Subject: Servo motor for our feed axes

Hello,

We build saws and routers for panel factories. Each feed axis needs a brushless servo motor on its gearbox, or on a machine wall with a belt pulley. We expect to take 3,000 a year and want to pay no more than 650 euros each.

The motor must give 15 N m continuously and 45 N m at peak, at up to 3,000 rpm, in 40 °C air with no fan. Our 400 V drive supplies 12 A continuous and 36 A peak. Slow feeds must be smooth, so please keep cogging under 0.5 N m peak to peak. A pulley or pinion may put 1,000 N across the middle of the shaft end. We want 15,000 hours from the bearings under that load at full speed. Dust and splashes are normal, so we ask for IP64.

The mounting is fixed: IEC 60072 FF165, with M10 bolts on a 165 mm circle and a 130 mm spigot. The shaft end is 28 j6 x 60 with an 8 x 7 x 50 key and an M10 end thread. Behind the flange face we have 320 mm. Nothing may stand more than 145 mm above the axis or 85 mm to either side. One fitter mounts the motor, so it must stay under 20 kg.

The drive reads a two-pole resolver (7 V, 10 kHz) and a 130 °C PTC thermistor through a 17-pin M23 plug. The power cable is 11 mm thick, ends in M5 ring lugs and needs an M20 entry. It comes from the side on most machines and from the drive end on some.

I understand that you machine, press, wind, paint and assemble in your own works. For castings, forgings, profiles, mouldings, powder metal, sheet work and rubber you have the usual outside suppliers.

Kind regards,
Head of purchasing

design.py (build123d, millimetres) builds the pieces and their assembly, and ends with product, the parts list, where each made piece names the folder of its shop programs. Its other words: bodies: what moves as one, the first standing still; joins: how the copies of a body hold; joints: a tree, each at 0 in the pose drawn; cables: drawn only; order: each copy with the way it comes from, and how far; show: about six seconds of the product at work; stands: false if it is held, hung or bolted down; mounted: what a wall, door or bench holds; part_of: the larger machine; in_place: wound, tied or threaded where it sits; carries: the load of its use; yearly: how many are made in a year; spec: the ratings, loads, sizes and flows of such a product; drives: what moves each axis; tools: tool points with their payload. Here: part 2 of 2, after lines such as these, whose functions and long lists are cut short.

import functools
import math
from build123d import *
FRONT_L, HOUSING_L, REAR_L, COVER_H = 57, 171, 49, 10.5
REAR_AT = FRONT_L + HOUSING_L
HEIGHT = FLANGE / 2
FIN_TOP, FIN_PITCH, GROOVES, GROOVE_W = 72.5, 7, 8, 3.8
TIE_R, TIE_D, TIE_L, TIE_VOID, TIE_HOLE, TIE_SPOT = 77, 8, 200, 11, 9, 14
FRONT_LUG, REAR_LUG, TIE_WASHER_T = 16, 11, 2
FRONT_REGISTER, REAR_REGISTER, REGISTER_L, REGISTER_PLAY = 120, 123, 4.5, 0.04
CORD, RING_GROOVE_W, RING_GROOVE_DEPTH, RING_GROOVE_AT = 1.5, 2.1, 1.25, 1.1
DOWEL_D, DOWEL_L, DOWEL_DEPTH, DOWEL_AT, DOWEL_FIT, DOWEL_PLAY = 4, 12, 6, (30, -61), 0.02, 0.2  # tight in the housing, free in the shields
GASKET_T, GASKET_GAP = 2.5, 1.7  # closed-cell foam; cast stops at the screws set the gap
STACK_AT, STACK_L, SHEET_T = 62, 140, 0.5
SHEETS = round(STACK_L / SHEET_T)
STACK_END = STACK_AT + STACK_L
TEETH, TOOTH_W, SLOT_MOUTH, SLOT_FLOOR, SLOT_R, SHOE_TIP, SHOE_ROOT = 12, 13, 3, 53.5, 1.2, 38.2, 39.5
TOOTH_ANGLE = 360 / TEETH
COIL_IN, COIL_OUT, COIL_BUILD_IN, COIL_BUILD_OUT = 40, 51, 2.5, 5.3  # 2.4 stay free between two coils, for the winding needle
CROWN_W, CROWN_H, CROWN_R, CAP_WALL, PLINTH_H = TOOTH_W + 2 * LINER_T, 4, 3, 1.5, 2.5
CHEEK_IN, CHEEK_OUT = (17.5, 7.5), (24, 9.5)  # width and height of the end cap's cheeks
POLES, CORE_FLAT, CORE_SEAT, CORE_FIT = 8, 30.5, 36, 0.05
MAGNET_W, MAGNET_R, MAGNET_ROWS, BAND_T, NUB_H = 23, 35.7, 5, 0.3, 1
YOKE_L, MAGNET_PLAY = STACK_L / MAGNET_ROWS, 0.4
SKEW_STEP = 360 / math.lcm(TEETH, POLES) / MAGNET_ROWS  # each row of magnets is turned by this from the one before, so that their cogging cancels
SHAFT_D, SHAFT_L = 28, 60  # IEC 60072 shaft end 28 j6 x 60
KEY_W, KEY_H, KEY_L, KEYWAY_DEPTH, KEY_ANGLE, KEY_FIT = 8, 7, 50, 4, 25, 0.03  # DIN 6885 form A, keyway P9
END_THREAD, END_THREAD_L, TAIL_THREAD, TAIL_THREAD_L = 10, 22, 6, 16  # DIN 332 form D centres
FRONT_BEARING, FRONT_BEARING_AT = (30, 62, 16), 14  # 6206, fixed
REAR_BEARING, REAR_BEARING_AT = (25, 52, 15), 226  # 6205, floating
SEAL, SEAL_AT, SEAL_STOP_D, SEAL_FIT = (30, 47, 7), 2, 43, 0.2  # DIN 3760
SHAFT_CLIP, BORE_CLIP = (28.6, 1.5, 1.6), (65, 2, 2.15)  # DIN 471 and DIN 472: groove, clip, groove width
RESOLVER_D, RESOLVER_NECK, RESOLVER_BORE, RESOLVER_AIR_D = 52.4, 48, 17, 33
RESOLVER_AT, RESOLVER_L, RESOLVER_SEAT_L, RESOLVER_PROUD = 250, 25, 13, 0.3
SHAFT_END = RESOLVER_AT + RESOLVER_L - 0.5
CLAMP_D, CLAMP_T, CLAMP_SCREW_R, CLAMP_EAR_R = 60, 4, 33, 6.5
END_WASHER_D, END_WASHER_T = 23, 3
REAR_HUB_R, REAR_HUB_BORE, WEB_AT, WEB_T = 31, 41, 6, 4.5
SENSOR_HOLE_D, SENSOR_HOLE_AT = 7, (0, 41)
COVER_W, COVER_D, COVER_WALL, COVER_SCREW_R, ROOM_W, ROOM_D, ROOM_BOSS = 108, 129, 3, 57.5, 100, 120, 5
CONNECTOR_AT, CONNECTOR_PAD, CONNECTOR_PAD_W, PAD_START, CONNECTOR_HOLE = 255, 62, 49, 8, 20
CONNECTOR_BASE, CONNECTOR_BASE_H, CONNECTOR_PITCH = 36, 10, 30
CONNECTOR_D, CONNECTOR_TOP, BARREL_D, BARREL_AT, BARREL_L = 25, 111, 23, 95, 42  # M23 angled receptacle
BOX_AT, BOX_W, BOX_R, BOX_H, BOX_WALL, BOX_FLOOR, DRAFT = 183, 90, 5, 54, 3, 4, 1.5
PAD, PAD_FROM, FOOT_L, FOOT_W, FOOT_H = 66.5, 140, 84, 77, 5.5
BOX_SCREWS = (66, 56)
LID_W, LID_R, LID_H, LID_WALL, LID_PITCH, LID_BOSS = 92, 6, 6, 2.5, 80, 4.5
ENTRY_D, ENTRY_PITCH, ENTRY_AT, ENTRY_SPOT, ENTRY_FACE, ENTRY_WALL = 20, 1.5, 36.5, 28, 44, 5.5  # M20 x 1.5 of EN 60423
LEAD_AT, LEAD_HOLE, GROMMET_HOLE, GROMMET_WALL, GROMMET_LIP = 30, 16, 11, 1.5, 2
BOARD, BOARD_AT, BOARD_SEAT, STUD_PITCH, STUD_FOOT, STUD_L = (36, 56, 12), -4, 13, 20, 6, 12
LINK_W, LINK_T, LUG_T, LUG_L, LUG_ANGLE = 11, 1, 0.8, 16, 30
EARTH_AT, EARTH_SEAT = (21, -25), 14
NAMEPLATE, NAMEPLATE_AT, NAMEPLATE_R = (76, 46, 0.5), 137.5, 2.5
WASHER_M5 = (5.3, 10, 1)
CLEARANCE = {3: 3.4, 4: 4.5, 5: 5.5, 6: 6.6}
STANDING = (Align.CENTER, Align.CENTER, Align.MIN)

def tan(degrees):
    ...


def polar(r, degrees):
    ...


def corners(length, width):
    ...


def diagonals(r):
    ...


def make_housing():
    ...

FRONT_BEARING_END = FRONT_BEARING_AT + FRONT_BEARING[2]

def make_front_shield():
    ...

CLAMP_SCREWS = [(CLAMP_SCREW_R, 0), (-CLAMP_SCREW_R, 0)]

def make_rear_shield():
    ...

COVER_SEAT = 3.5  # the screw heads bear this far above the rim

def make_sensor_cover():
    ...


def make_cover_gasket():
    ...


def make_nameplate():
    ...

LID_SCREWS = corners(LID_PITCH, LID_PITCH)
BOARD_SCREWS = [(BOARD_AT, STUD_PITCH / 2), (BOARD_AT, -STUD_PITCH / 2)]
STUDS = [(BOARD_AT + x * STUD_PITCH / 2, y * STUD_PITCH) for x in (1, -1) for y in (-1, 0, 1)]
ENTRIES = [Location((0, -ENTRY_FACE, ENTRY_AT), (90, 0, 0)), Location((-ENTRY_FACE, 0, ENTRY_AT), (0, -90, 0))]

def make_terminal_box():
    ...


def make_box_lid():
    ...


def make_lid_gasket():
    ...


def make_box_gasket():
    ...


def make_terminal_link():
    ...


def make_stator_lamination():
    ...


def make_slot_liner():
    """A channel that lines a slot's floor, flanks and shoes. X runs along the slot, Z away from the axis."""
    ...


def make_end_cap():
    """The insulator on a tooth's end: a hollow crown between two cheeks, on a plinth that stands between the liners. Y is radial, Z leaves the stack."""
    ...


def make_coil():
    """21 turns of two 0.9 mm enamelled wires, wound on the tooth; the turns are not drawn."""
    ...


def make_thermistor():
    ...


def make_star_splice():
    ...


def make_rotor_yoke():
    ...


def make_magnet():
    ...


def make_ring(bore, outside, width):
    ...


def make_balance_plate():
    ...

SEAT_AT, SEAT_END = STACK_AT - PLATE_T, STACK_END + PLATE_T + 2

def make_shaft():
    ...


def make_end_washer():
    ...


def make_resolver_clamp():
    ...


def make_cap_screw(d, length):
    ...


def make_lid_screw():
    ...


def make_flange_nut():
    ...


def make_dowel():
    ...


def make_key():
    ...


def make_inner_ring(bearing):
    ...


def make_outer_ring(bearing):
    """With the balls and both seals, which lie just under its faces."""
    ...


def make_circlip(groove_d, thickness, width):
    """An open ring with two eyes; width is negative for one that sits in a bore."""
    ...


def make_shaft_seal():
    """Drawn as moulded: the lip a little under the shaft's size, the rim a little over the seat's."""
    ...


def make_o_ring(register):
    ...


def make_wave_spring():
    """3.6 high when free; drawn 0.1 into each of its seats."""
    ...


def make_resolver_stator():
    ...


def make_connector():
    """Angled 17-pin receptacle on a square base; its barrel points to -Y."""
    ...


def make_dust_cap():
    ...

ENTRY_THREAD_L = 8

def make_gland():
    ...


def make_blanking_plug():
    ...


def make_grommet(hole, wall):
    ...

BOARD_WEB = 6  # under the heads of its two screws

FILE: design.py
def make_terminal_board():
    with BuildPart() as board:
        with BuildSketch():
            RectangleRounded(*BOARD[:2], 3)
        extrude(amount=BOARD[2])
        with Locations([(x - BOARD_AT, y, BOARD[2]) for x, y in BOARD_SCREWS]):
            CounterBoreHole(CLEARANCE[4] / 2, 4, BOARD[2] - BOARD_WEB)
        studs = [(x - BOARD_AT, y) for x, y in STUDS]
        with BuildSketch(Plane.XY.offset(BOARD[2])):
            with Locations(studs):
                RegularPolygon(4.5, 6, major_radius=False)
        extrude(amount=STUD_FOOT)
        with Locations([(x, y, BOARD[2] + STUD_FOOT) for x, y in studs]):
            Cylinder(2.5, STUD_L, align=STANDING)
    return board.part


def make_ring_lug():
    with BuildPart() as lug:
        with BuildSketch():
            Circle(5)
            Rectangle(LUG_L, 3, align=(Align.MIN, Align.CENTER))
            Circle(WASHER_M5[0] / 2, mode=Mode.SUBTRACT)
        extrude(amount=LUG_T)
        with BuildSketch(Plane.YZ.offset(LUG_L)):
            with Locations((0, 2.3)):
                Circle(2.3)
        extrude(amount=-8)
    return lug.part


# ======================================================================== places
def station(x, turn=0):
    """On the motor's axis, Z toward the rear, turned about it."""
    return Location(Plane((x, 0, HEIGHT), x_dir=(0, 1, 0), z_dir=(1, 0, 0))) * Rot(Z=turn)


def round_axis(x, turn):
    """On the motor's axis, X toward the rear, Z turned from the top."""
    return Pos(x, 0, HEIGHT) * Rot(X=turn)


BOX_Z = HEIGHT + PAD + GASKET_GAP
BOX = Pos(BOX_AT, 0, BOX_Z)
CONNECTOR = Pos(CONNECTOR_AT, 0, HEIGHT + CONNECTOR_PAD)
SQUEEZE = (GASKET_T - GASKET_GAP) / 2
COVER_AT = REAR_AT + REAR_L + GASKET_GAP
CLAMP_AT = RESOLVER_AT + RESOLVER_SEAT_L + RESOLVER_PROUD
LINK_Z = BOARD_SEAT + BOARD[2] + STUD_FOOT
STUD_STACKS = [(x, y, LINK_Z + LINK_T + (LUG_T if k < 3 else 0)) for k, (x, y) in enumerate(STUDS)]
LUGS = [BOX * Pos(x, y, LINK_Z + LINK_T) * Rot(Z=-LUG_ANGLE * y / STUD_PITCH) for x, y in STUDS[:3]]
STACK_MID, COIL_MID = STACK_AT + STACK_L / 2, (COIL_IN + COIL_OUT) / 2
COIL_END = STACK_END + PLINTH_H + CROWN_H + (COIL_BUILD_IN + COIL_BUILD_OUT) / 2
COIL_SLOPE = math.degrees(math.atan2(COIL_BUILD_OUT - COIL_BUILD_IN, COIL_OUT - COIL_IN))
TOOTH_TURNS = [k * TOOTH_ANGLE for k in range(TEETH)]
ROW_TURNS = [KEY_ANGLE + (row - (MAGNET_ROWS - 1) / 2) * SKEW_STEP for row in range(MAGNET_ROWS)]
STAR_TOOTH, THERMISTOR_TOOTH = 9, 10


def on_end_winding(tooth):
    return station(COIL_END, TOOTH_TURNS[tooth]) * Pos(0, COIL_MID) * Rot(X=COIL_SLOPE)


if __name__ == "__main__":
    stator_sheet, yoke, liner, end_cap, coil, magnet = make_stator_lamination(), make_rotor_yoke(), make_slot_liner(), make_end_cap(), make_coil(), make_magnet()
    balance_plate, dowel, link, lug, nut = make_balance_plate(), make_dowel(), make_terminal_link(), make_ring_lug(), make_flange_nut()
    tie_bolt, tie_washer, lid_screw = make_cap_screw(TIE_D, TIE_L), make_ring(8.1, 12.7, TIE_WASHER_T), make_lid_screw()
    screw_m3, screw_m4, screw_m5 = make_cap_screw(3, 16), make_cap_screw(4, 12), make_cap_screw(5, 12)
    assembly = Compound(children=[
        station(FRONT_L) * make_housing(),  # Housing-1
        station(0) * make_front_shield(),  # Front shield-1
        station(REAR_AT) * make_rear_shield(),  # Rear shield-1
        station(COVER_AT) * make_sensor_cover(),  # Sensor cover-1
        station(REAR_AT + REAR_L - SQUEEZE) * make_cover_gasket(),  # Cover gasket-1
        *[station(COVER_AT + COVER_SEAT) * Pos(p) * screw_m4 for p in diagonals(COVER_SCREW_R)],  # Cover screw
        *[station(REAR_AT + REAR_LUG) * Pos(p) * tie_washer for p in diagonals(TIE_R)],  # Tie washer
        *[station(REAR_AT + REAR_LUG + TIE_WASHER_T) * Pos(p) * tie_bolt for p in diagonals(TIE_R)],  # Tie bolt
        *[station(x - DOWEL_DEPTH) * Pos(DOWEL_AT) * dowel for x in (FRONT_L, REAR_AT)],  # Dowel
        station(FRONT_L + RING_GROOVE_AT + RING_GROOVE_W / 2) * make_o_ring(FRONT_REGISTER),  # Front O-ring-1
        station(REAR_AT - RING_GROOVE_AT - RING_GROOVE_W / 2) * make_o_ring(REAR_REGISTER),  # Rear O-ring-1
        Pos(NAMEPLATE_AT, -FIN_TOP, HEIGHT) * Rot(X=90) * make_nameplate(),  # Nameplate-1
        *[station(STACK_AT + k * SHEET_T) * stator_sheet for k in range(SHEETS)],  # Stator lamination
        *[round_axis(STACK_MID, a + TOOTH_ANGLE / 2) * liner for a in TOOTH_TURNS],  # Slot liner
        *[station(x, a) * Pos(0, COIL_MID) * Rot(Y=flip) * Pos(0, 0, PLINTH_H) * end_cap for x, flip in ((STACK_AT, 180), (STACK_END, 0)) for a in TOOTH_TURNS],  # End cap
        *[round_axis(STACK_MID, a) * Pos(0, 0, COIL_IN) * coil for a in TOOTH_TURNS],  # Coil
        on_end_winding(STAR_TOOTH) * make_star_splice(),  # Star splice-1
        on_end_winding(THERMISTOR_TOOTH) * make_thermistor(),  # Thermistor-1
        station(0, KEY_ANGLE) * make_shaft(),  # Shaft-1
        round_axis(-SHAFT_L / 2, KEY_ANGLE) * Pos(0, 0, SHAFT_D / 2 - KEYWAY_DEPTH) * make_key(),  # Key-1
        *[station(STACK_AT + row * YOKE_L, ROW_TURNS[row]) * yoke for row in range(MAGNET_ROWS)],  # Rotor yoke
        *[station(x, KEY_ANGLE) * balance_plate for x in (SEAT_AT, STACK_END)],  # Balance plate
        *[station(STACK_AT + row * YOKE_L + MAGNET_PLAY / 2, ROW_TURNS[row] + pole * 360 / POLES) * Pos(CORE_FLAT, 0) * magnet for row in range(MAGNET_ROWS) for pole in range(POLES)],  # Magnet
        station(STACK_AT) * make_ring(2 * MAGNET_R, 2 * (MAGNET_R + BAND_T), STACK_L),  # Rotor band-1
        station(FRONT_BEARING_AT) * make_inner_ring(FRONT_BEARING),  # Front bearing inner ring-1
        station(FRONT_BEARING_AT) * make_outer_ring(FRONT_BEARING),  # Front bearing outer ring-1
        station(REAR_BEARING_AT) * make_inner_ring(REAR_BEARING),  # Rear bearing inner ring-1
        station(REAR_BEARING_AT) * make_outer_ring(REAR_BEARING),  # Rear bearing outer ring-1
        station(FRONT_BEARING_AT - SHAFT_CLIP[1]) * make_circlip(*SHAFT_CLIP[:2], 3.5),  # Shaft circlip-1
        station(FRONT_BEARING_END) * make_circlip(*BORE_CLIP[:2], -5),  # Bore circlip-1
        station(SEAL_AT) * make_shaft_seal(),  # Shaft seal-1
        station(REAR_BEARING_AT + REAR_BEARING[2]) * make_wave_spring(),  # Wave spring-1
        station(RESOLVER_AT) * make_ring(RESOLVER_BORE, RESOLVER_AIR_D, RESOLVER_L),  # Resolver rotor-1
        station(RESOLVER_AT + RESOLVER_L) * make_end_washer(),  # End washer-1
        station(RESOLVER_AT + RESOLVER_L + END_WASHER_T) * make_cap_screw(TAIL_THREAD, 16),  # Resolver bolt-1
        station(RESOLVER_AT) * make_resolver_stator(),  # Resolver stator-1
        station(CLAMP_AT) * make_resolver_clamp(),  # Resolver clamp-1
        *[station(CLAMP_AT + CLAMP_T) * Pos(p) * screw_m4 for p in CLAMP_SCREWS],  # Clamp screw
        station(REAR_AT + WEB_AT) * Pos(SENSOR_HOLE_AT) * make_grommet(SENSOR_HOLE_D, WEB_T),  # Sensor grommet-1
        CONNECTOR * make_connector(),  # Signal connector-1
        Pos(CONNECTOR_AT, -BARREL_L, HEIGHT + BARREL_AT) * Rot(X=90) * make_dust_cap(),  # Dust cap-1
        *[CONNECTOR * Pos(x, y, CONNECTOR_BASE_H) * screw_m3 for x, y in corners(CONNECTOR_PITCH, CONNECTOR_PITCH)],  # Connector screw
        BOX * Pos(0, 0, SQUEEZE - GASKET_T) * make_box_gasket(),  # Box gasket-1
        BOX * make_terminal_box(),  # Terminal box-1
        *[BOX * Pos(x, y, BOX_FLOOR) * screw_m5 for x, y in corners(*BOX_SCREWS)],  # Box screw
        BOX * Pos(LEAD_AT, 0) * make_grommet(GROMMET_HOLE, BOX_FLOOR),  # Grommet-1
        BOX * ENTRIES[0] * make_gland(),  # Cable gland-1
        BOX * ENTRIES[1] * make_blanking_plug(),  # Blanking plug-1
        BOX * Pos(BOARD_AT, 0, BOARD_SEAT) * make_terminal_board(),  # Terminal board-1
        *[BOX * Pos(x, y, BOARD_SEAT + BOARD_WEB) * screw_m4 for x, y in BOARD_SCREWS],  # Board screw
        *[BOX * Pos(BOARD_AT, y, LINK_Z) * link for _, y in STUDS[:3]],  # Terminal link
        *[place * lug for place in LUGS],  # Ring lug
        *[BOX * Pos(p) * nut for p in STUD_STACKS],  # Terminal nut
        BOX * Pos(*EARTH_AT, EARTH_SEAT) * make_ring(*WASHER_M5),  # Earth washer-1
        BOX * Pos(*EARTH_AT, EARTH_SEAT + WASHER_M5[2]) * make_cap_screw(5, 8),  # Earth screw-1
        BOX * Pos(0, 0, BOX_H - SQUEEZE) * make_lid_gasket(),  # Lid gasket-1
        BOX * Pos(0, 0, BOX_H + GASKET_GAP) * make_box_lid(),  # Box lid-1
        *[BOX * Pos(x, y, BOX_H + GASKET_GAP + LID_H) * lid_screw for x, y in LID_SCREWS],  # Lid screw
    ])


# ======================================================================== wiring
def inside(x, radius, turn):
    """A point at a station, turned from the top."""
    up, side = polar(radius, turn)
    return [x, -side, HEIGHT + up]


def along(turn):
    up, side = polar(1, turn + 90)
    return [0, -side, up]


def winding_face(radius):
    """The station of the rear end winding's face at that radius."""
    return COIL_END + (radius - COIL_MID) * tan(COIL_SLOPE)


def cable(d, colour, *points):
    return {"d": d, "finish": colour + " plastic", "through": [["frame", list(p), list(way)] for p, way in points]}


def arch(d, colour, radius, start, stop, rise=4.5):
    """A sleeved link over the rear end winding, from one angle to another."""
    way, steps = math.copysign(1, stop - start), max(round(abs(stop - start) / 22), 2)
    turns = [start + (stop - start) * k / steps for k in range(steps + 1)]
    lift = [0.5] + [rise] * (steps - 1) + [0.5]
    slope = [0.35] + [0] * (steps - 1) + [-0.35]
    return cable(d, colour, *[(inside(winding_face(radius) + h, radius, a), [s, *(way * v for v in along(a)[1:])]) for a, h, s in zip(turns, lift, slope)])


UP, BACK, FORE = [0, 0, 1], [1, 0, 0], [-1, 0, 0]
PHASES = [("red", -1, 49), ("yellow", 0, 45.5), ("blue", 1, 42)]  # U, V, W: sleeve, first tooth, radius of its links
LEAD_X = BOX_AT + LEAD_AT
coil_links = [arch(2, colour, radius, (first + 3 * k) * TOOTH_ANGLE + 5, (first + 3 * k + 3) * TOOTH_ANGLE - 5) for colour, first, radius in PHASES for k in range(3)]
star_leads = [arch(2, "black", COIL_MID, (STAR_TOOTH + side) * TOOTH_ANGLE - 6 * side, STAR_TOOTH * TOOTH_ANGLE + 3 * side, 2.5) for side in (-1, 1)]


def phase_lead(colour, tooth, lug):
    """From a coil's start up through the grommet to its lug."""
    x, y = (LEAD_X + (1.7 if tooth == 0 else -0.9), -1.7 * tooth)
    tip, way = (lug * Pos(LUG_L - 1, 0, 2.3)).position, -(lug * Pos(1, 0, 0)).position + lug.position
    start = inside(winding_face(COIL_IN + 3) + 1, COIL_IN + 3, tooth * TOOTH_ANGLE * 0.7)
    return cable(2.8, colour, (start, [0.4, 0.3 * tooth, 1]), ([STACK_END + PLINTH_H + CHEEK_OUT[1] + 2, -6 * tooth, HEIGHT + COIL_OUT + 3], [0, 0.6 * tooth, 1]),
                 ([x, y, BOX_Z - 2], UP), ([x, y, BOX_Z + BOARD_SEAT + 4], UP), (tip, way))


PINS_Z = HEIGHT + BARREL_AT - 6
RESOLVER_LEAD_D, RESOLVER_LEAD_AT, RESOLVER_LEAD_BEND = 3, 20.5, 9


def resolver_lead():
    """Out of the stator's rear face, so that the clamp passes over it, and in a loop under the cover to its pins."""
    x, z = RESOLVER_AT + RESOLVER_L, HEIGHT + RESOLVER_LEAD_AT + RESOLVER_LEAD_BEND
    loop = [([x + RESOLVER_LEAD_BEND * back, 0, z + RESOLVER_LEAD_BEND * up], [-up, 0, back]) for back, up in (polar(1, a) for a in range(-90, 91, 45))]
    return cable(RESOLVER_LEAD_D, "grey", *loop, ([CONNECTOR_AT + 3, 0, HEIGHT + 54], UP), ([CONNECTOR_AT + 3, 0, PINS_Z], UP))


def thermistor_lead(side):
    """From the bead through the grommet in the rear shield's web to its pin."""
    z = HEIGHT + SENSOR_HOLE_AT[1]
    return cable(1.1, "white", (inside(COIL_END + 2, COIL_MID + side, THERMISTOR_TOOTH * TOOTH_ANGLE), BACK), (inside(REAR_AT - 3, 42 + side, -35), [0.6, -1, 0.5]),
                 ([REAR_AT + WEB_AT - 2, 0, z + side], BACK), ([REAR_AT + WEB_AT + WEB_T + 2, 0, z + side], BACK),
                 ([CONNECTOR_AT - 3 - side, 0, HEIGHT + 54], UP), ([CONNECTOR_AT - 3 - side, 0, PINS_Z], UP))


# Supply: a servo drive on 400 V AC, in its own cabinet, feeds U, V and W with 10 A (30 A peak) through the M20 gland to the front studs of the
# terminal board; its earth core goes under the earth screw. Links, lugs and 2.5 mm2 leads take each phase to four coils in series and on to the star splice.
# Earth: the box stands bare on the housing at its four stops, and lid, shields and cover likewise meet on masked faces under their screws.
# Resolver: 7 V, 10 kHz, 50 mA from the drive; excitation, sine and cosine pairs run in one sleeve to the M23 connector.
# Thermistor: PTC 130 C on a 2.5 V input of the drive, two wires to the same connector. The drive holds fuses, current limit and stop circuit; there is no brake or fan.
cables = [
    *coil_links, *star_leads,
    *[phase_lead(colour, tooth, lug) for (colour, tooth, _), lug in zip(PHASES, LUGS[::-1])],
    resolver_lead(),
    *[thermistor_lead(side) for side in (-0.7, 0.7)],
]


# ======================================================================== product
def copies(name, count):
    return [f"{name}-{k + 1}" for k in range(count)]


def made(folder, material, finish):
    return {"folder": folder, "material": material, "finish": finish}


def bought(name, material, finish, grams, **more):
    return {"bought": name, "material": material, "finish": finish, "grams": grams, **more}


def put(names, way, travel):
    return {"put": [names] if isinstance(names, str) else list(names), "from": way, "travel": travel}


BLACK = "#1d1d1d paint"
ENTRY_THREAD = [{"male": True, "d": ENTRY_D, "pitch": ENTRY_PITCH, "from": [0, 0, 0], "to": [0, 0, -ENTRY_THREAD_L]}]
STUD_THREADS = [{"male": True, "d": 5, "pitch": 0.8, "from": [x - BOARD_AT, y, BOARD[2] + STUD_FOOT], "to": [x - BOARD_AT, y, BOARD[2] + STUD_FOOT + STUD_L]} for x, y in STUDS]
NUT_THREAD = [{"male": False, "d": 5, "pitch": 0.8, "from": [0, 0, 0], "to": [0, 0, 5]}]
FRONT_BEARING_NAME, REAR_BEARING_NAME = "ball bearing 6206-2RS, 30 x 62 x 16", "ball bearing 6205-2RS, 25 x 52 x 15"
RESOLVER_NAME = "frameless resolver size 21, 2 poles, 7 V 10 kHz"
stator_sheets, yokes, magnets = copies("Stator lamination", SHEETS), copies("Rotor yoke", MAGNET_ROWS), copies("Magnet", POLES * MAGNET_ROWS)
liners, end_caps, coils = copies("Slot liner", TEETH), copies("End cap", 2 * TEETH), copies("Coil", TEETH)
SIDE = [0, -1, 0]

product = {
    "name": "Brushless servo motor, 145 frame, 15 N m",
    "yearly": 3000,
    "part_of": "machine axis, whose gearbox or wall carries the flange",
    "stands": False,
    "mounted": ["Front shield-1"],
    "pieces": {
        "Housing": made("housing", "aluminium 6063-T6", BLACK),
        "Front shield": {**made("front_shield", "aluminium A356", "aluminium"), "inside": BLACK},  # black all over but for its machined flange face, spigot and seats
        "Rear shield": made("rear_shield", "aluminium A356", BLACK),
        "Sensor cover": made("sensor_cover", "aluminium A380", BLACK),
        "Cover gasket": made("cover_gasket", "foam", "black rubber"),  # all three gaskets are closed-cell NBR sponge
        "Nameplate": made("nameplate", "aluminium 5052-H32", "aluminium"),
        "Stator lamination": made("stator_lamination", "electrical steel M400-50A", "steel"),
        "Slot liner": made("slot_liner", "PET", "white plastic"),
        "End cap": made("end_cap", "PA6-GF30 V0", "#d9c98a plastic"),
        "Shaft": made("shaft", "steel C45", "steel"),
        "Rotor yoke": made("rotor_yoke", "sintered steel", "steel"),
        "Balance plate": made("balance_plate", "aluminium 6061-T6", "aluminium"),
        "End washer": made("end_washer", "stainless steel 303", "stainless steel"),
        "Resolver clamp": made("resolver_clamp", "stainless steel 304", "stainless steel"),
        "Box gasket": made("box_gasket", "foam", "black rubber"),
        "Terminal box": made("terminal_box", "aluminium A380", BLACK),
        "Terminal link": made("terminal_link", "brass C260", "brass"),
        "Lid gasket": made("lid_gasket", "foam", "black rubber"),
        "Box lid": made("box_lid", "aluminium A380", BLACK),
        "Coil": bought("enamelled copper wire 2 x 0.9 mm, class 200, for a coil of 21 turns", "copper", "copper", 82),  # only the wire is bought; the maker winds it
        "Star splice": bought("insulated crimp splice, 6 mm2", "copper", "white plastic", 2),
        "Thermistor": bought("PTC thermistor 130 C, DIN 44081", "plastic", "blue plastic", 0.2),
        "Magnet": bought("NdFeB magnet N38UH, loaf 23 x 5.2 x 27.6", "neodymium", "nickel", 22),
        "Rotor band": bought("glass banding tape in epoxy, three layers of 0.1", "glass fibre", "#b9a56a plastic", 18),
        "Key": bought("parallel key DIN 6885 A 8 x 7 x 50", "steel", "steel", 21),
        "Front bearing inner ring": bought(FRONT_BEARING_NAME, "bearing steel", "steel", 65),
        "Front bearing outer ring": bought(FRONT_BEARING_NAME, "bearing steel", "steel", 135),
        "Rear bearing inner ring": bought(REAR_BEARING_NAME, "bearing steel", "steel", 40),
        "Rear bearing outer ring": bought(REAR_BEARING_NAME, "bearing steel", "steel", 90),
        "Shaft circlip": bought("circlip DIN 471 30 x 1.5", "spring steel", "blackened steel", 3, flexible=True),
        "Bore circlip": bought("circlip DIN 472 62 x 2", "spring steel", "blackened steel", 11, flexible=True),
        "Shaft seal": bought("shaft seal DIN 3760 A 30 x 47 x 7", "rubber NBR", "black rubber", 11),
        "Wave spring": bought("wave spring for a 52 bearing, 44 x 51.6 x 0.6, four waves, free height 3.6", "spring steel", "blackened steel", 3, flexible=True),
        "Front O-ring": {"bought": "ORING 117.5x1.5"},
        "Rear O-ring": {"bought": "ORING 120.5x1.5"},
        "Resolver rotor": bought(RESOLVER_NAME, "steel", "steel", 90),
        "Resolver stator": bought(RESOLVER_NAME, "steel", "aluminium", 160),
        "Signal connector": bought("M23 angled receptacle, 17 pins, keyed, with flange seal", "zinc", BLACK, 95),
        "Dust cap": bought("dust cap for M23 receptacle", "LDPE", "#1d1d1d plastic", 3),
        "Cable gland": bought("cable gland M20 x 1.5 for 7 to 13 mm, with sealing plug", "PA6", "#1d1d1d plastic", 14, threads=ENTRY_THREAD),
        "Blanking plug": bought("screw plug M20 x 1.5", "PA6", "#1d1d1d plastic", 5, threads=ENTRY_THREAD),
        "Grommet": bought("grommet 8 x 11 x 4", "rubber NBR", "black rubber", 1),
        "Sensor grommet": bought("grommet 4 x 7 x 4.5", "rubber NBR", "black rubber", 0.4),
        "Terminal board": bought("motor terminal board 56 x 36, six studs M5, 630 V 35 A", "bakelite", "#1f6f68 plastic", 65, threads=STUD_THREADS),
        "Ring lug": bought("ring lug DIN 46234 5-2.5", "copper", "tin", 1),
        "Tie bolt": {"bought": "ISO4762 M8x200", "finish": "blackened steel"},
        "Tie washer": bought("lock washer DIN 7980 8", "spring steel", "blackened steel", 1),
        "Dowel": {"bought": "ISO2338 4x12"},
        # The screws that have no lock washer go in with medium threadlocker
        "Cover screw": {"bought": "ISO4762 M4x12", "finish": "blackened steel"},
        "Resolver bolt": {"bought": "ISO4762 M6x16"},
        "Clamp screw": {"bought": "ISO4762 M4x12"},
        "Connector screw": {"bought": "ISO4762 M3x16", "finish": "blackened steel"},
        "Box screw": {"bought": "ISO4762 M5x12"},
        "Board screw": {"bought": "ISO4762 M4x12"},
        "Terminal nut": bought("serrated flange nut DIN 6923 M5", "brass", "brass", 2, threads=NUT_THREAD),
        "Earth washer": bought("toothed lock washer DIN 6797 A 5.3", "spring steel", "zinc steel", 0.3),
        "Earth screw": {"bought": "ISO4762 M5x8"},
        "Lid screw": {"bought": "ISO10642 M4x14", "finish": "blackened steel"},
    },
    "bodies": {
        "frame": ["Housing-1"],
        "rotor": ["Shaft-1", "Key-1", *yokes, *copies("Balance plate", 2), *magnets, "Rotor band-1", "Front bearing inner ring-1", "Rear bearing inner ring-1",
                  "Shaft circlip-1", "Resolver rotor-1", "End washer-1", "Resolver bolt-1"],
    },
    "joins": [
        *[[a, b, "glue"] for a, b in zip(stator_sheets, stator_sheets[1:])],  # baked varnish bonds the stack
        *[[sheet, "Housing-1", "glue"] for sheet in stator_sheets],
        *[[liner, coil, "glue"] for liner, coil in zip(liners, coils)],  # the winding is impregnated
        *[[cap, coil, "glue"] for cap, coil in zip(end_caps, 2 * coils)],
        *[[cap, stator_sheets[0 if k < TEETH else -1], "glue"] for k, cap in enumerate(end_caps)],
        ["Star splice-1", coils[STAR_TOOTH], "glue"], ["Thermistor-1", coils[THERMISTOR_TOOTH], "glue"],
        *[[piece, "Shaft-1", "press"] for piece in yokes + copies("Balance plate", 2)],  # on the knurl; the press holds each yoke by its flats, indexed from the keyway within 0.3 degrees
        *[[magnet, yokes[k // POLES], "glue"] for k, magnet in enumerate(magnets)],
        *[["Rotor band-1", magnet, "glue"] for magnet in magnets],
        ["Key-1", "Shaft-1", "press"], ["Front bearing inner ring-1", "Shaft-1", "press"], ["Rear bearing inner ring-1", "Shaft-1", "press"],
        ["Shaft circlip-1", "Shaft-1", "snap"], ["Bore circlip-1", "Front shield-1", "snap"], ["Shaft seal-1", "Front shield-1", "press"],
        ["Dowel-1", "Housing-1", "press"], ["Dowel-2", "Housing-1", "press"],
        ["Grommet-1", "Terminal box-1", "snap"], ["Sensor grommet-1", "Rear shield-1", "snap"],
        ["Dust cap-1", "Signal connector-1", "press"],  # it grips the barrel's thread, which is drawn plain
        ["Nameplate-1", "Housing-1", "glue"],
    ],
    "joints": [{"name": "shaft", "type": "hinge", "on": "frame", "moves": "rotor", "at": [FRONT_BEARING_AT, 0, HEIGHT], "axis": [1, 0, 0]}],
    # 84 turns a phase and 2.5 mWb a pole, less 4% for the skew, give 1.5 N m/A and 90 V per 1000 rpm: 15 N m at 10 A, 45 N m at 30 A, 270 V at 3000 rpm.
    # At 15 N m the 0.39 ohm of each phase make 160 W when warm; fins and flange shed them with the winding about 55 K over the air.
    "drives": [{"joint": "shaft", "by": ["Coil-1", "Magnet-1"], "rated": 15, "peak": 45, "speed": 18000, "brake": False}],
    "tools": [{"on": "Shaft-1", "at": [-SHAFT_L / 2, 0, HEIGHT], "payload_kg": 100}],  # it carries no tool: this is the 1000 N that a pulley or pinion may put across the shaft end
    "carries": [{"on": ["Shaft-1"], "newtons": 1000}],
    "cables": cables,
    "order": [
        {"put": ["Housing-1"]},
        {"group": "stator", "steps": [
            {"put": stator_sheets[:1]}, *[put(sheet, BACK, 5) for sheet in stator_sheets[1:]],
            put(liners, BACK, STACK_L + 10), put(end_caps[:TEETH], FORE, 15), put(end_caps[TEETH:], BACK, 15),
            {"put": coils, "in_place": "wound"}, put(["Star splice-1", "Thermistor-1"], BACK, 15)]},
        put("@stator", BACK, HOUSING_L + 15),
        put("Dowel-1", FORE, 15), put("Dowel-2", BACK, 15),
        {"group": "drive end", "steps": [
            {"put": ["Front shield-1"]}, put(["Front bearing inner ring-1", "Front bearing outer ring-1"], BACK, 55), put("Bore circlip-1", BACK, 40), put("Front O-ring-1", BACK, 10),
            {"group": "rotor", "steps": [
                {"put": ["Shaft-1"]}, *[put(piece, BACK, SHAFT_END - SEAT_AT + 5) for piece in ["Balance plate-1", *yokes, "Balance plate-2"]],
                *[put(magnet, [0, *polar(1, ROW_TURNS[k // POLES] + k * 360 / POLES)], 15) for k, magnet in enumerate(magnets)],
                {"put": ["Rotor band-1"], "in_place": "wound"}, put(["Rear bearing inner ring-1", "Rear bearing outer ring-1"], BACK, 55)]},
            put("@rotor", BACK, SHAFT_L + FRONT_L + 10), put("Shaft circlip-1", FORE, SHAFT_L + 20)]},
        put("@drive end", FORE, SHAFT_END - STACK_AT + 20),
        {"group": "rear end", "steps": [{"put": ["Rear shield-1"]}, put("Sensor grommet-1", FORE, 20), put("Rear O-ring-1", FORE, 10), put("Wave spring-1", FORE, 25)]},
        put("@rear end", BACK, 60),
        put(copies("Tie washer", 4), BACK, 45), put(copies("Tie bolt", 4), BACK, TIE_L + 5),
        put("Resolver rotor-1", BACK, 35), put("End washer-1", BACK, 15), put("Resolver bolt-1", BACK, 25),
        put("Resolver stator-1", BACK, 40), put("Resolver clamp-1", BACK, 25), put(copies("Clamp screw", 2), BACK, 30),
        put("Signal connector-1", UP, 20), put(copies("Connector screw", 4), UP, 55), put("Dust cap-1", SIDE, 15),
        put("Cover gasket-1", BACK, 15), put("Sensor cover-1", BACK, 20), put(copies("Cover screw", 4), BACK, 25),
        put("Box gasket-1", UP, 15),
        {"group": "box", "steps": [{"put": ["Terminal box-1"]}, put("Grommet-1", UP, BOX_H + 5), put("Cable gland-1", SIDE, 15), put("Blanking plug-1", FORE, 15)]},
        put("@box", UP, 20), put(copies("Box screw", 4), UP, BOX_H + 10),
        put("Earth washer-1", UP, BOX_H), put("Earth screw-1", UP, BOX_H),
        put("Terminal board-1", UP, BOX_H), put(copies("Board screw", 2), UP, BOX_H), put(copies("Terminal link", 3), UP, 30), put(copies("Ring lug", 3), UP, 30),
        put(copies("Terminal nut", 6), UP, 30),
        put("Lid gasket-1", UP, 10), put("Box lid-1", UP, 15), put(copies("Lid screw", 4), UP, 20),
        put("Shaft seal-1", FORE, SHAFT_L + 15), put("Key-1", [0, *polar(1, KEY_ANGLE + 90)], 15), put("Nameplate-1", SIDE, 10),
    ],
    "show": [{"move": {"shaft": 90}, "seconds": 0.8}, {"move": {"shaft": 180}, "seconds": 0.8}, {"move": {"shaft": 1260}, "seconds": 2.4, "steady": True}, {"move": {"shaft": 0}, "seconds": 2}],
    "spec": {
        "grams": 18000,  # an estimate for this frame and length
        "volts": 400, "ip": 64, "size": [SHAFT_L + COVER_AT + COVER_H, None, None],
        "mates": [["Front shield-1", "PCD 165"]],
        "loads": [{"on": "Shaft-1", "newtons": 1000, "way": [0, 0, -1], "at": [-SHAFT_L / 2, 0, HEIGHT]}, {"joint": "shaft", "newton_metres": 45}],
    },
}
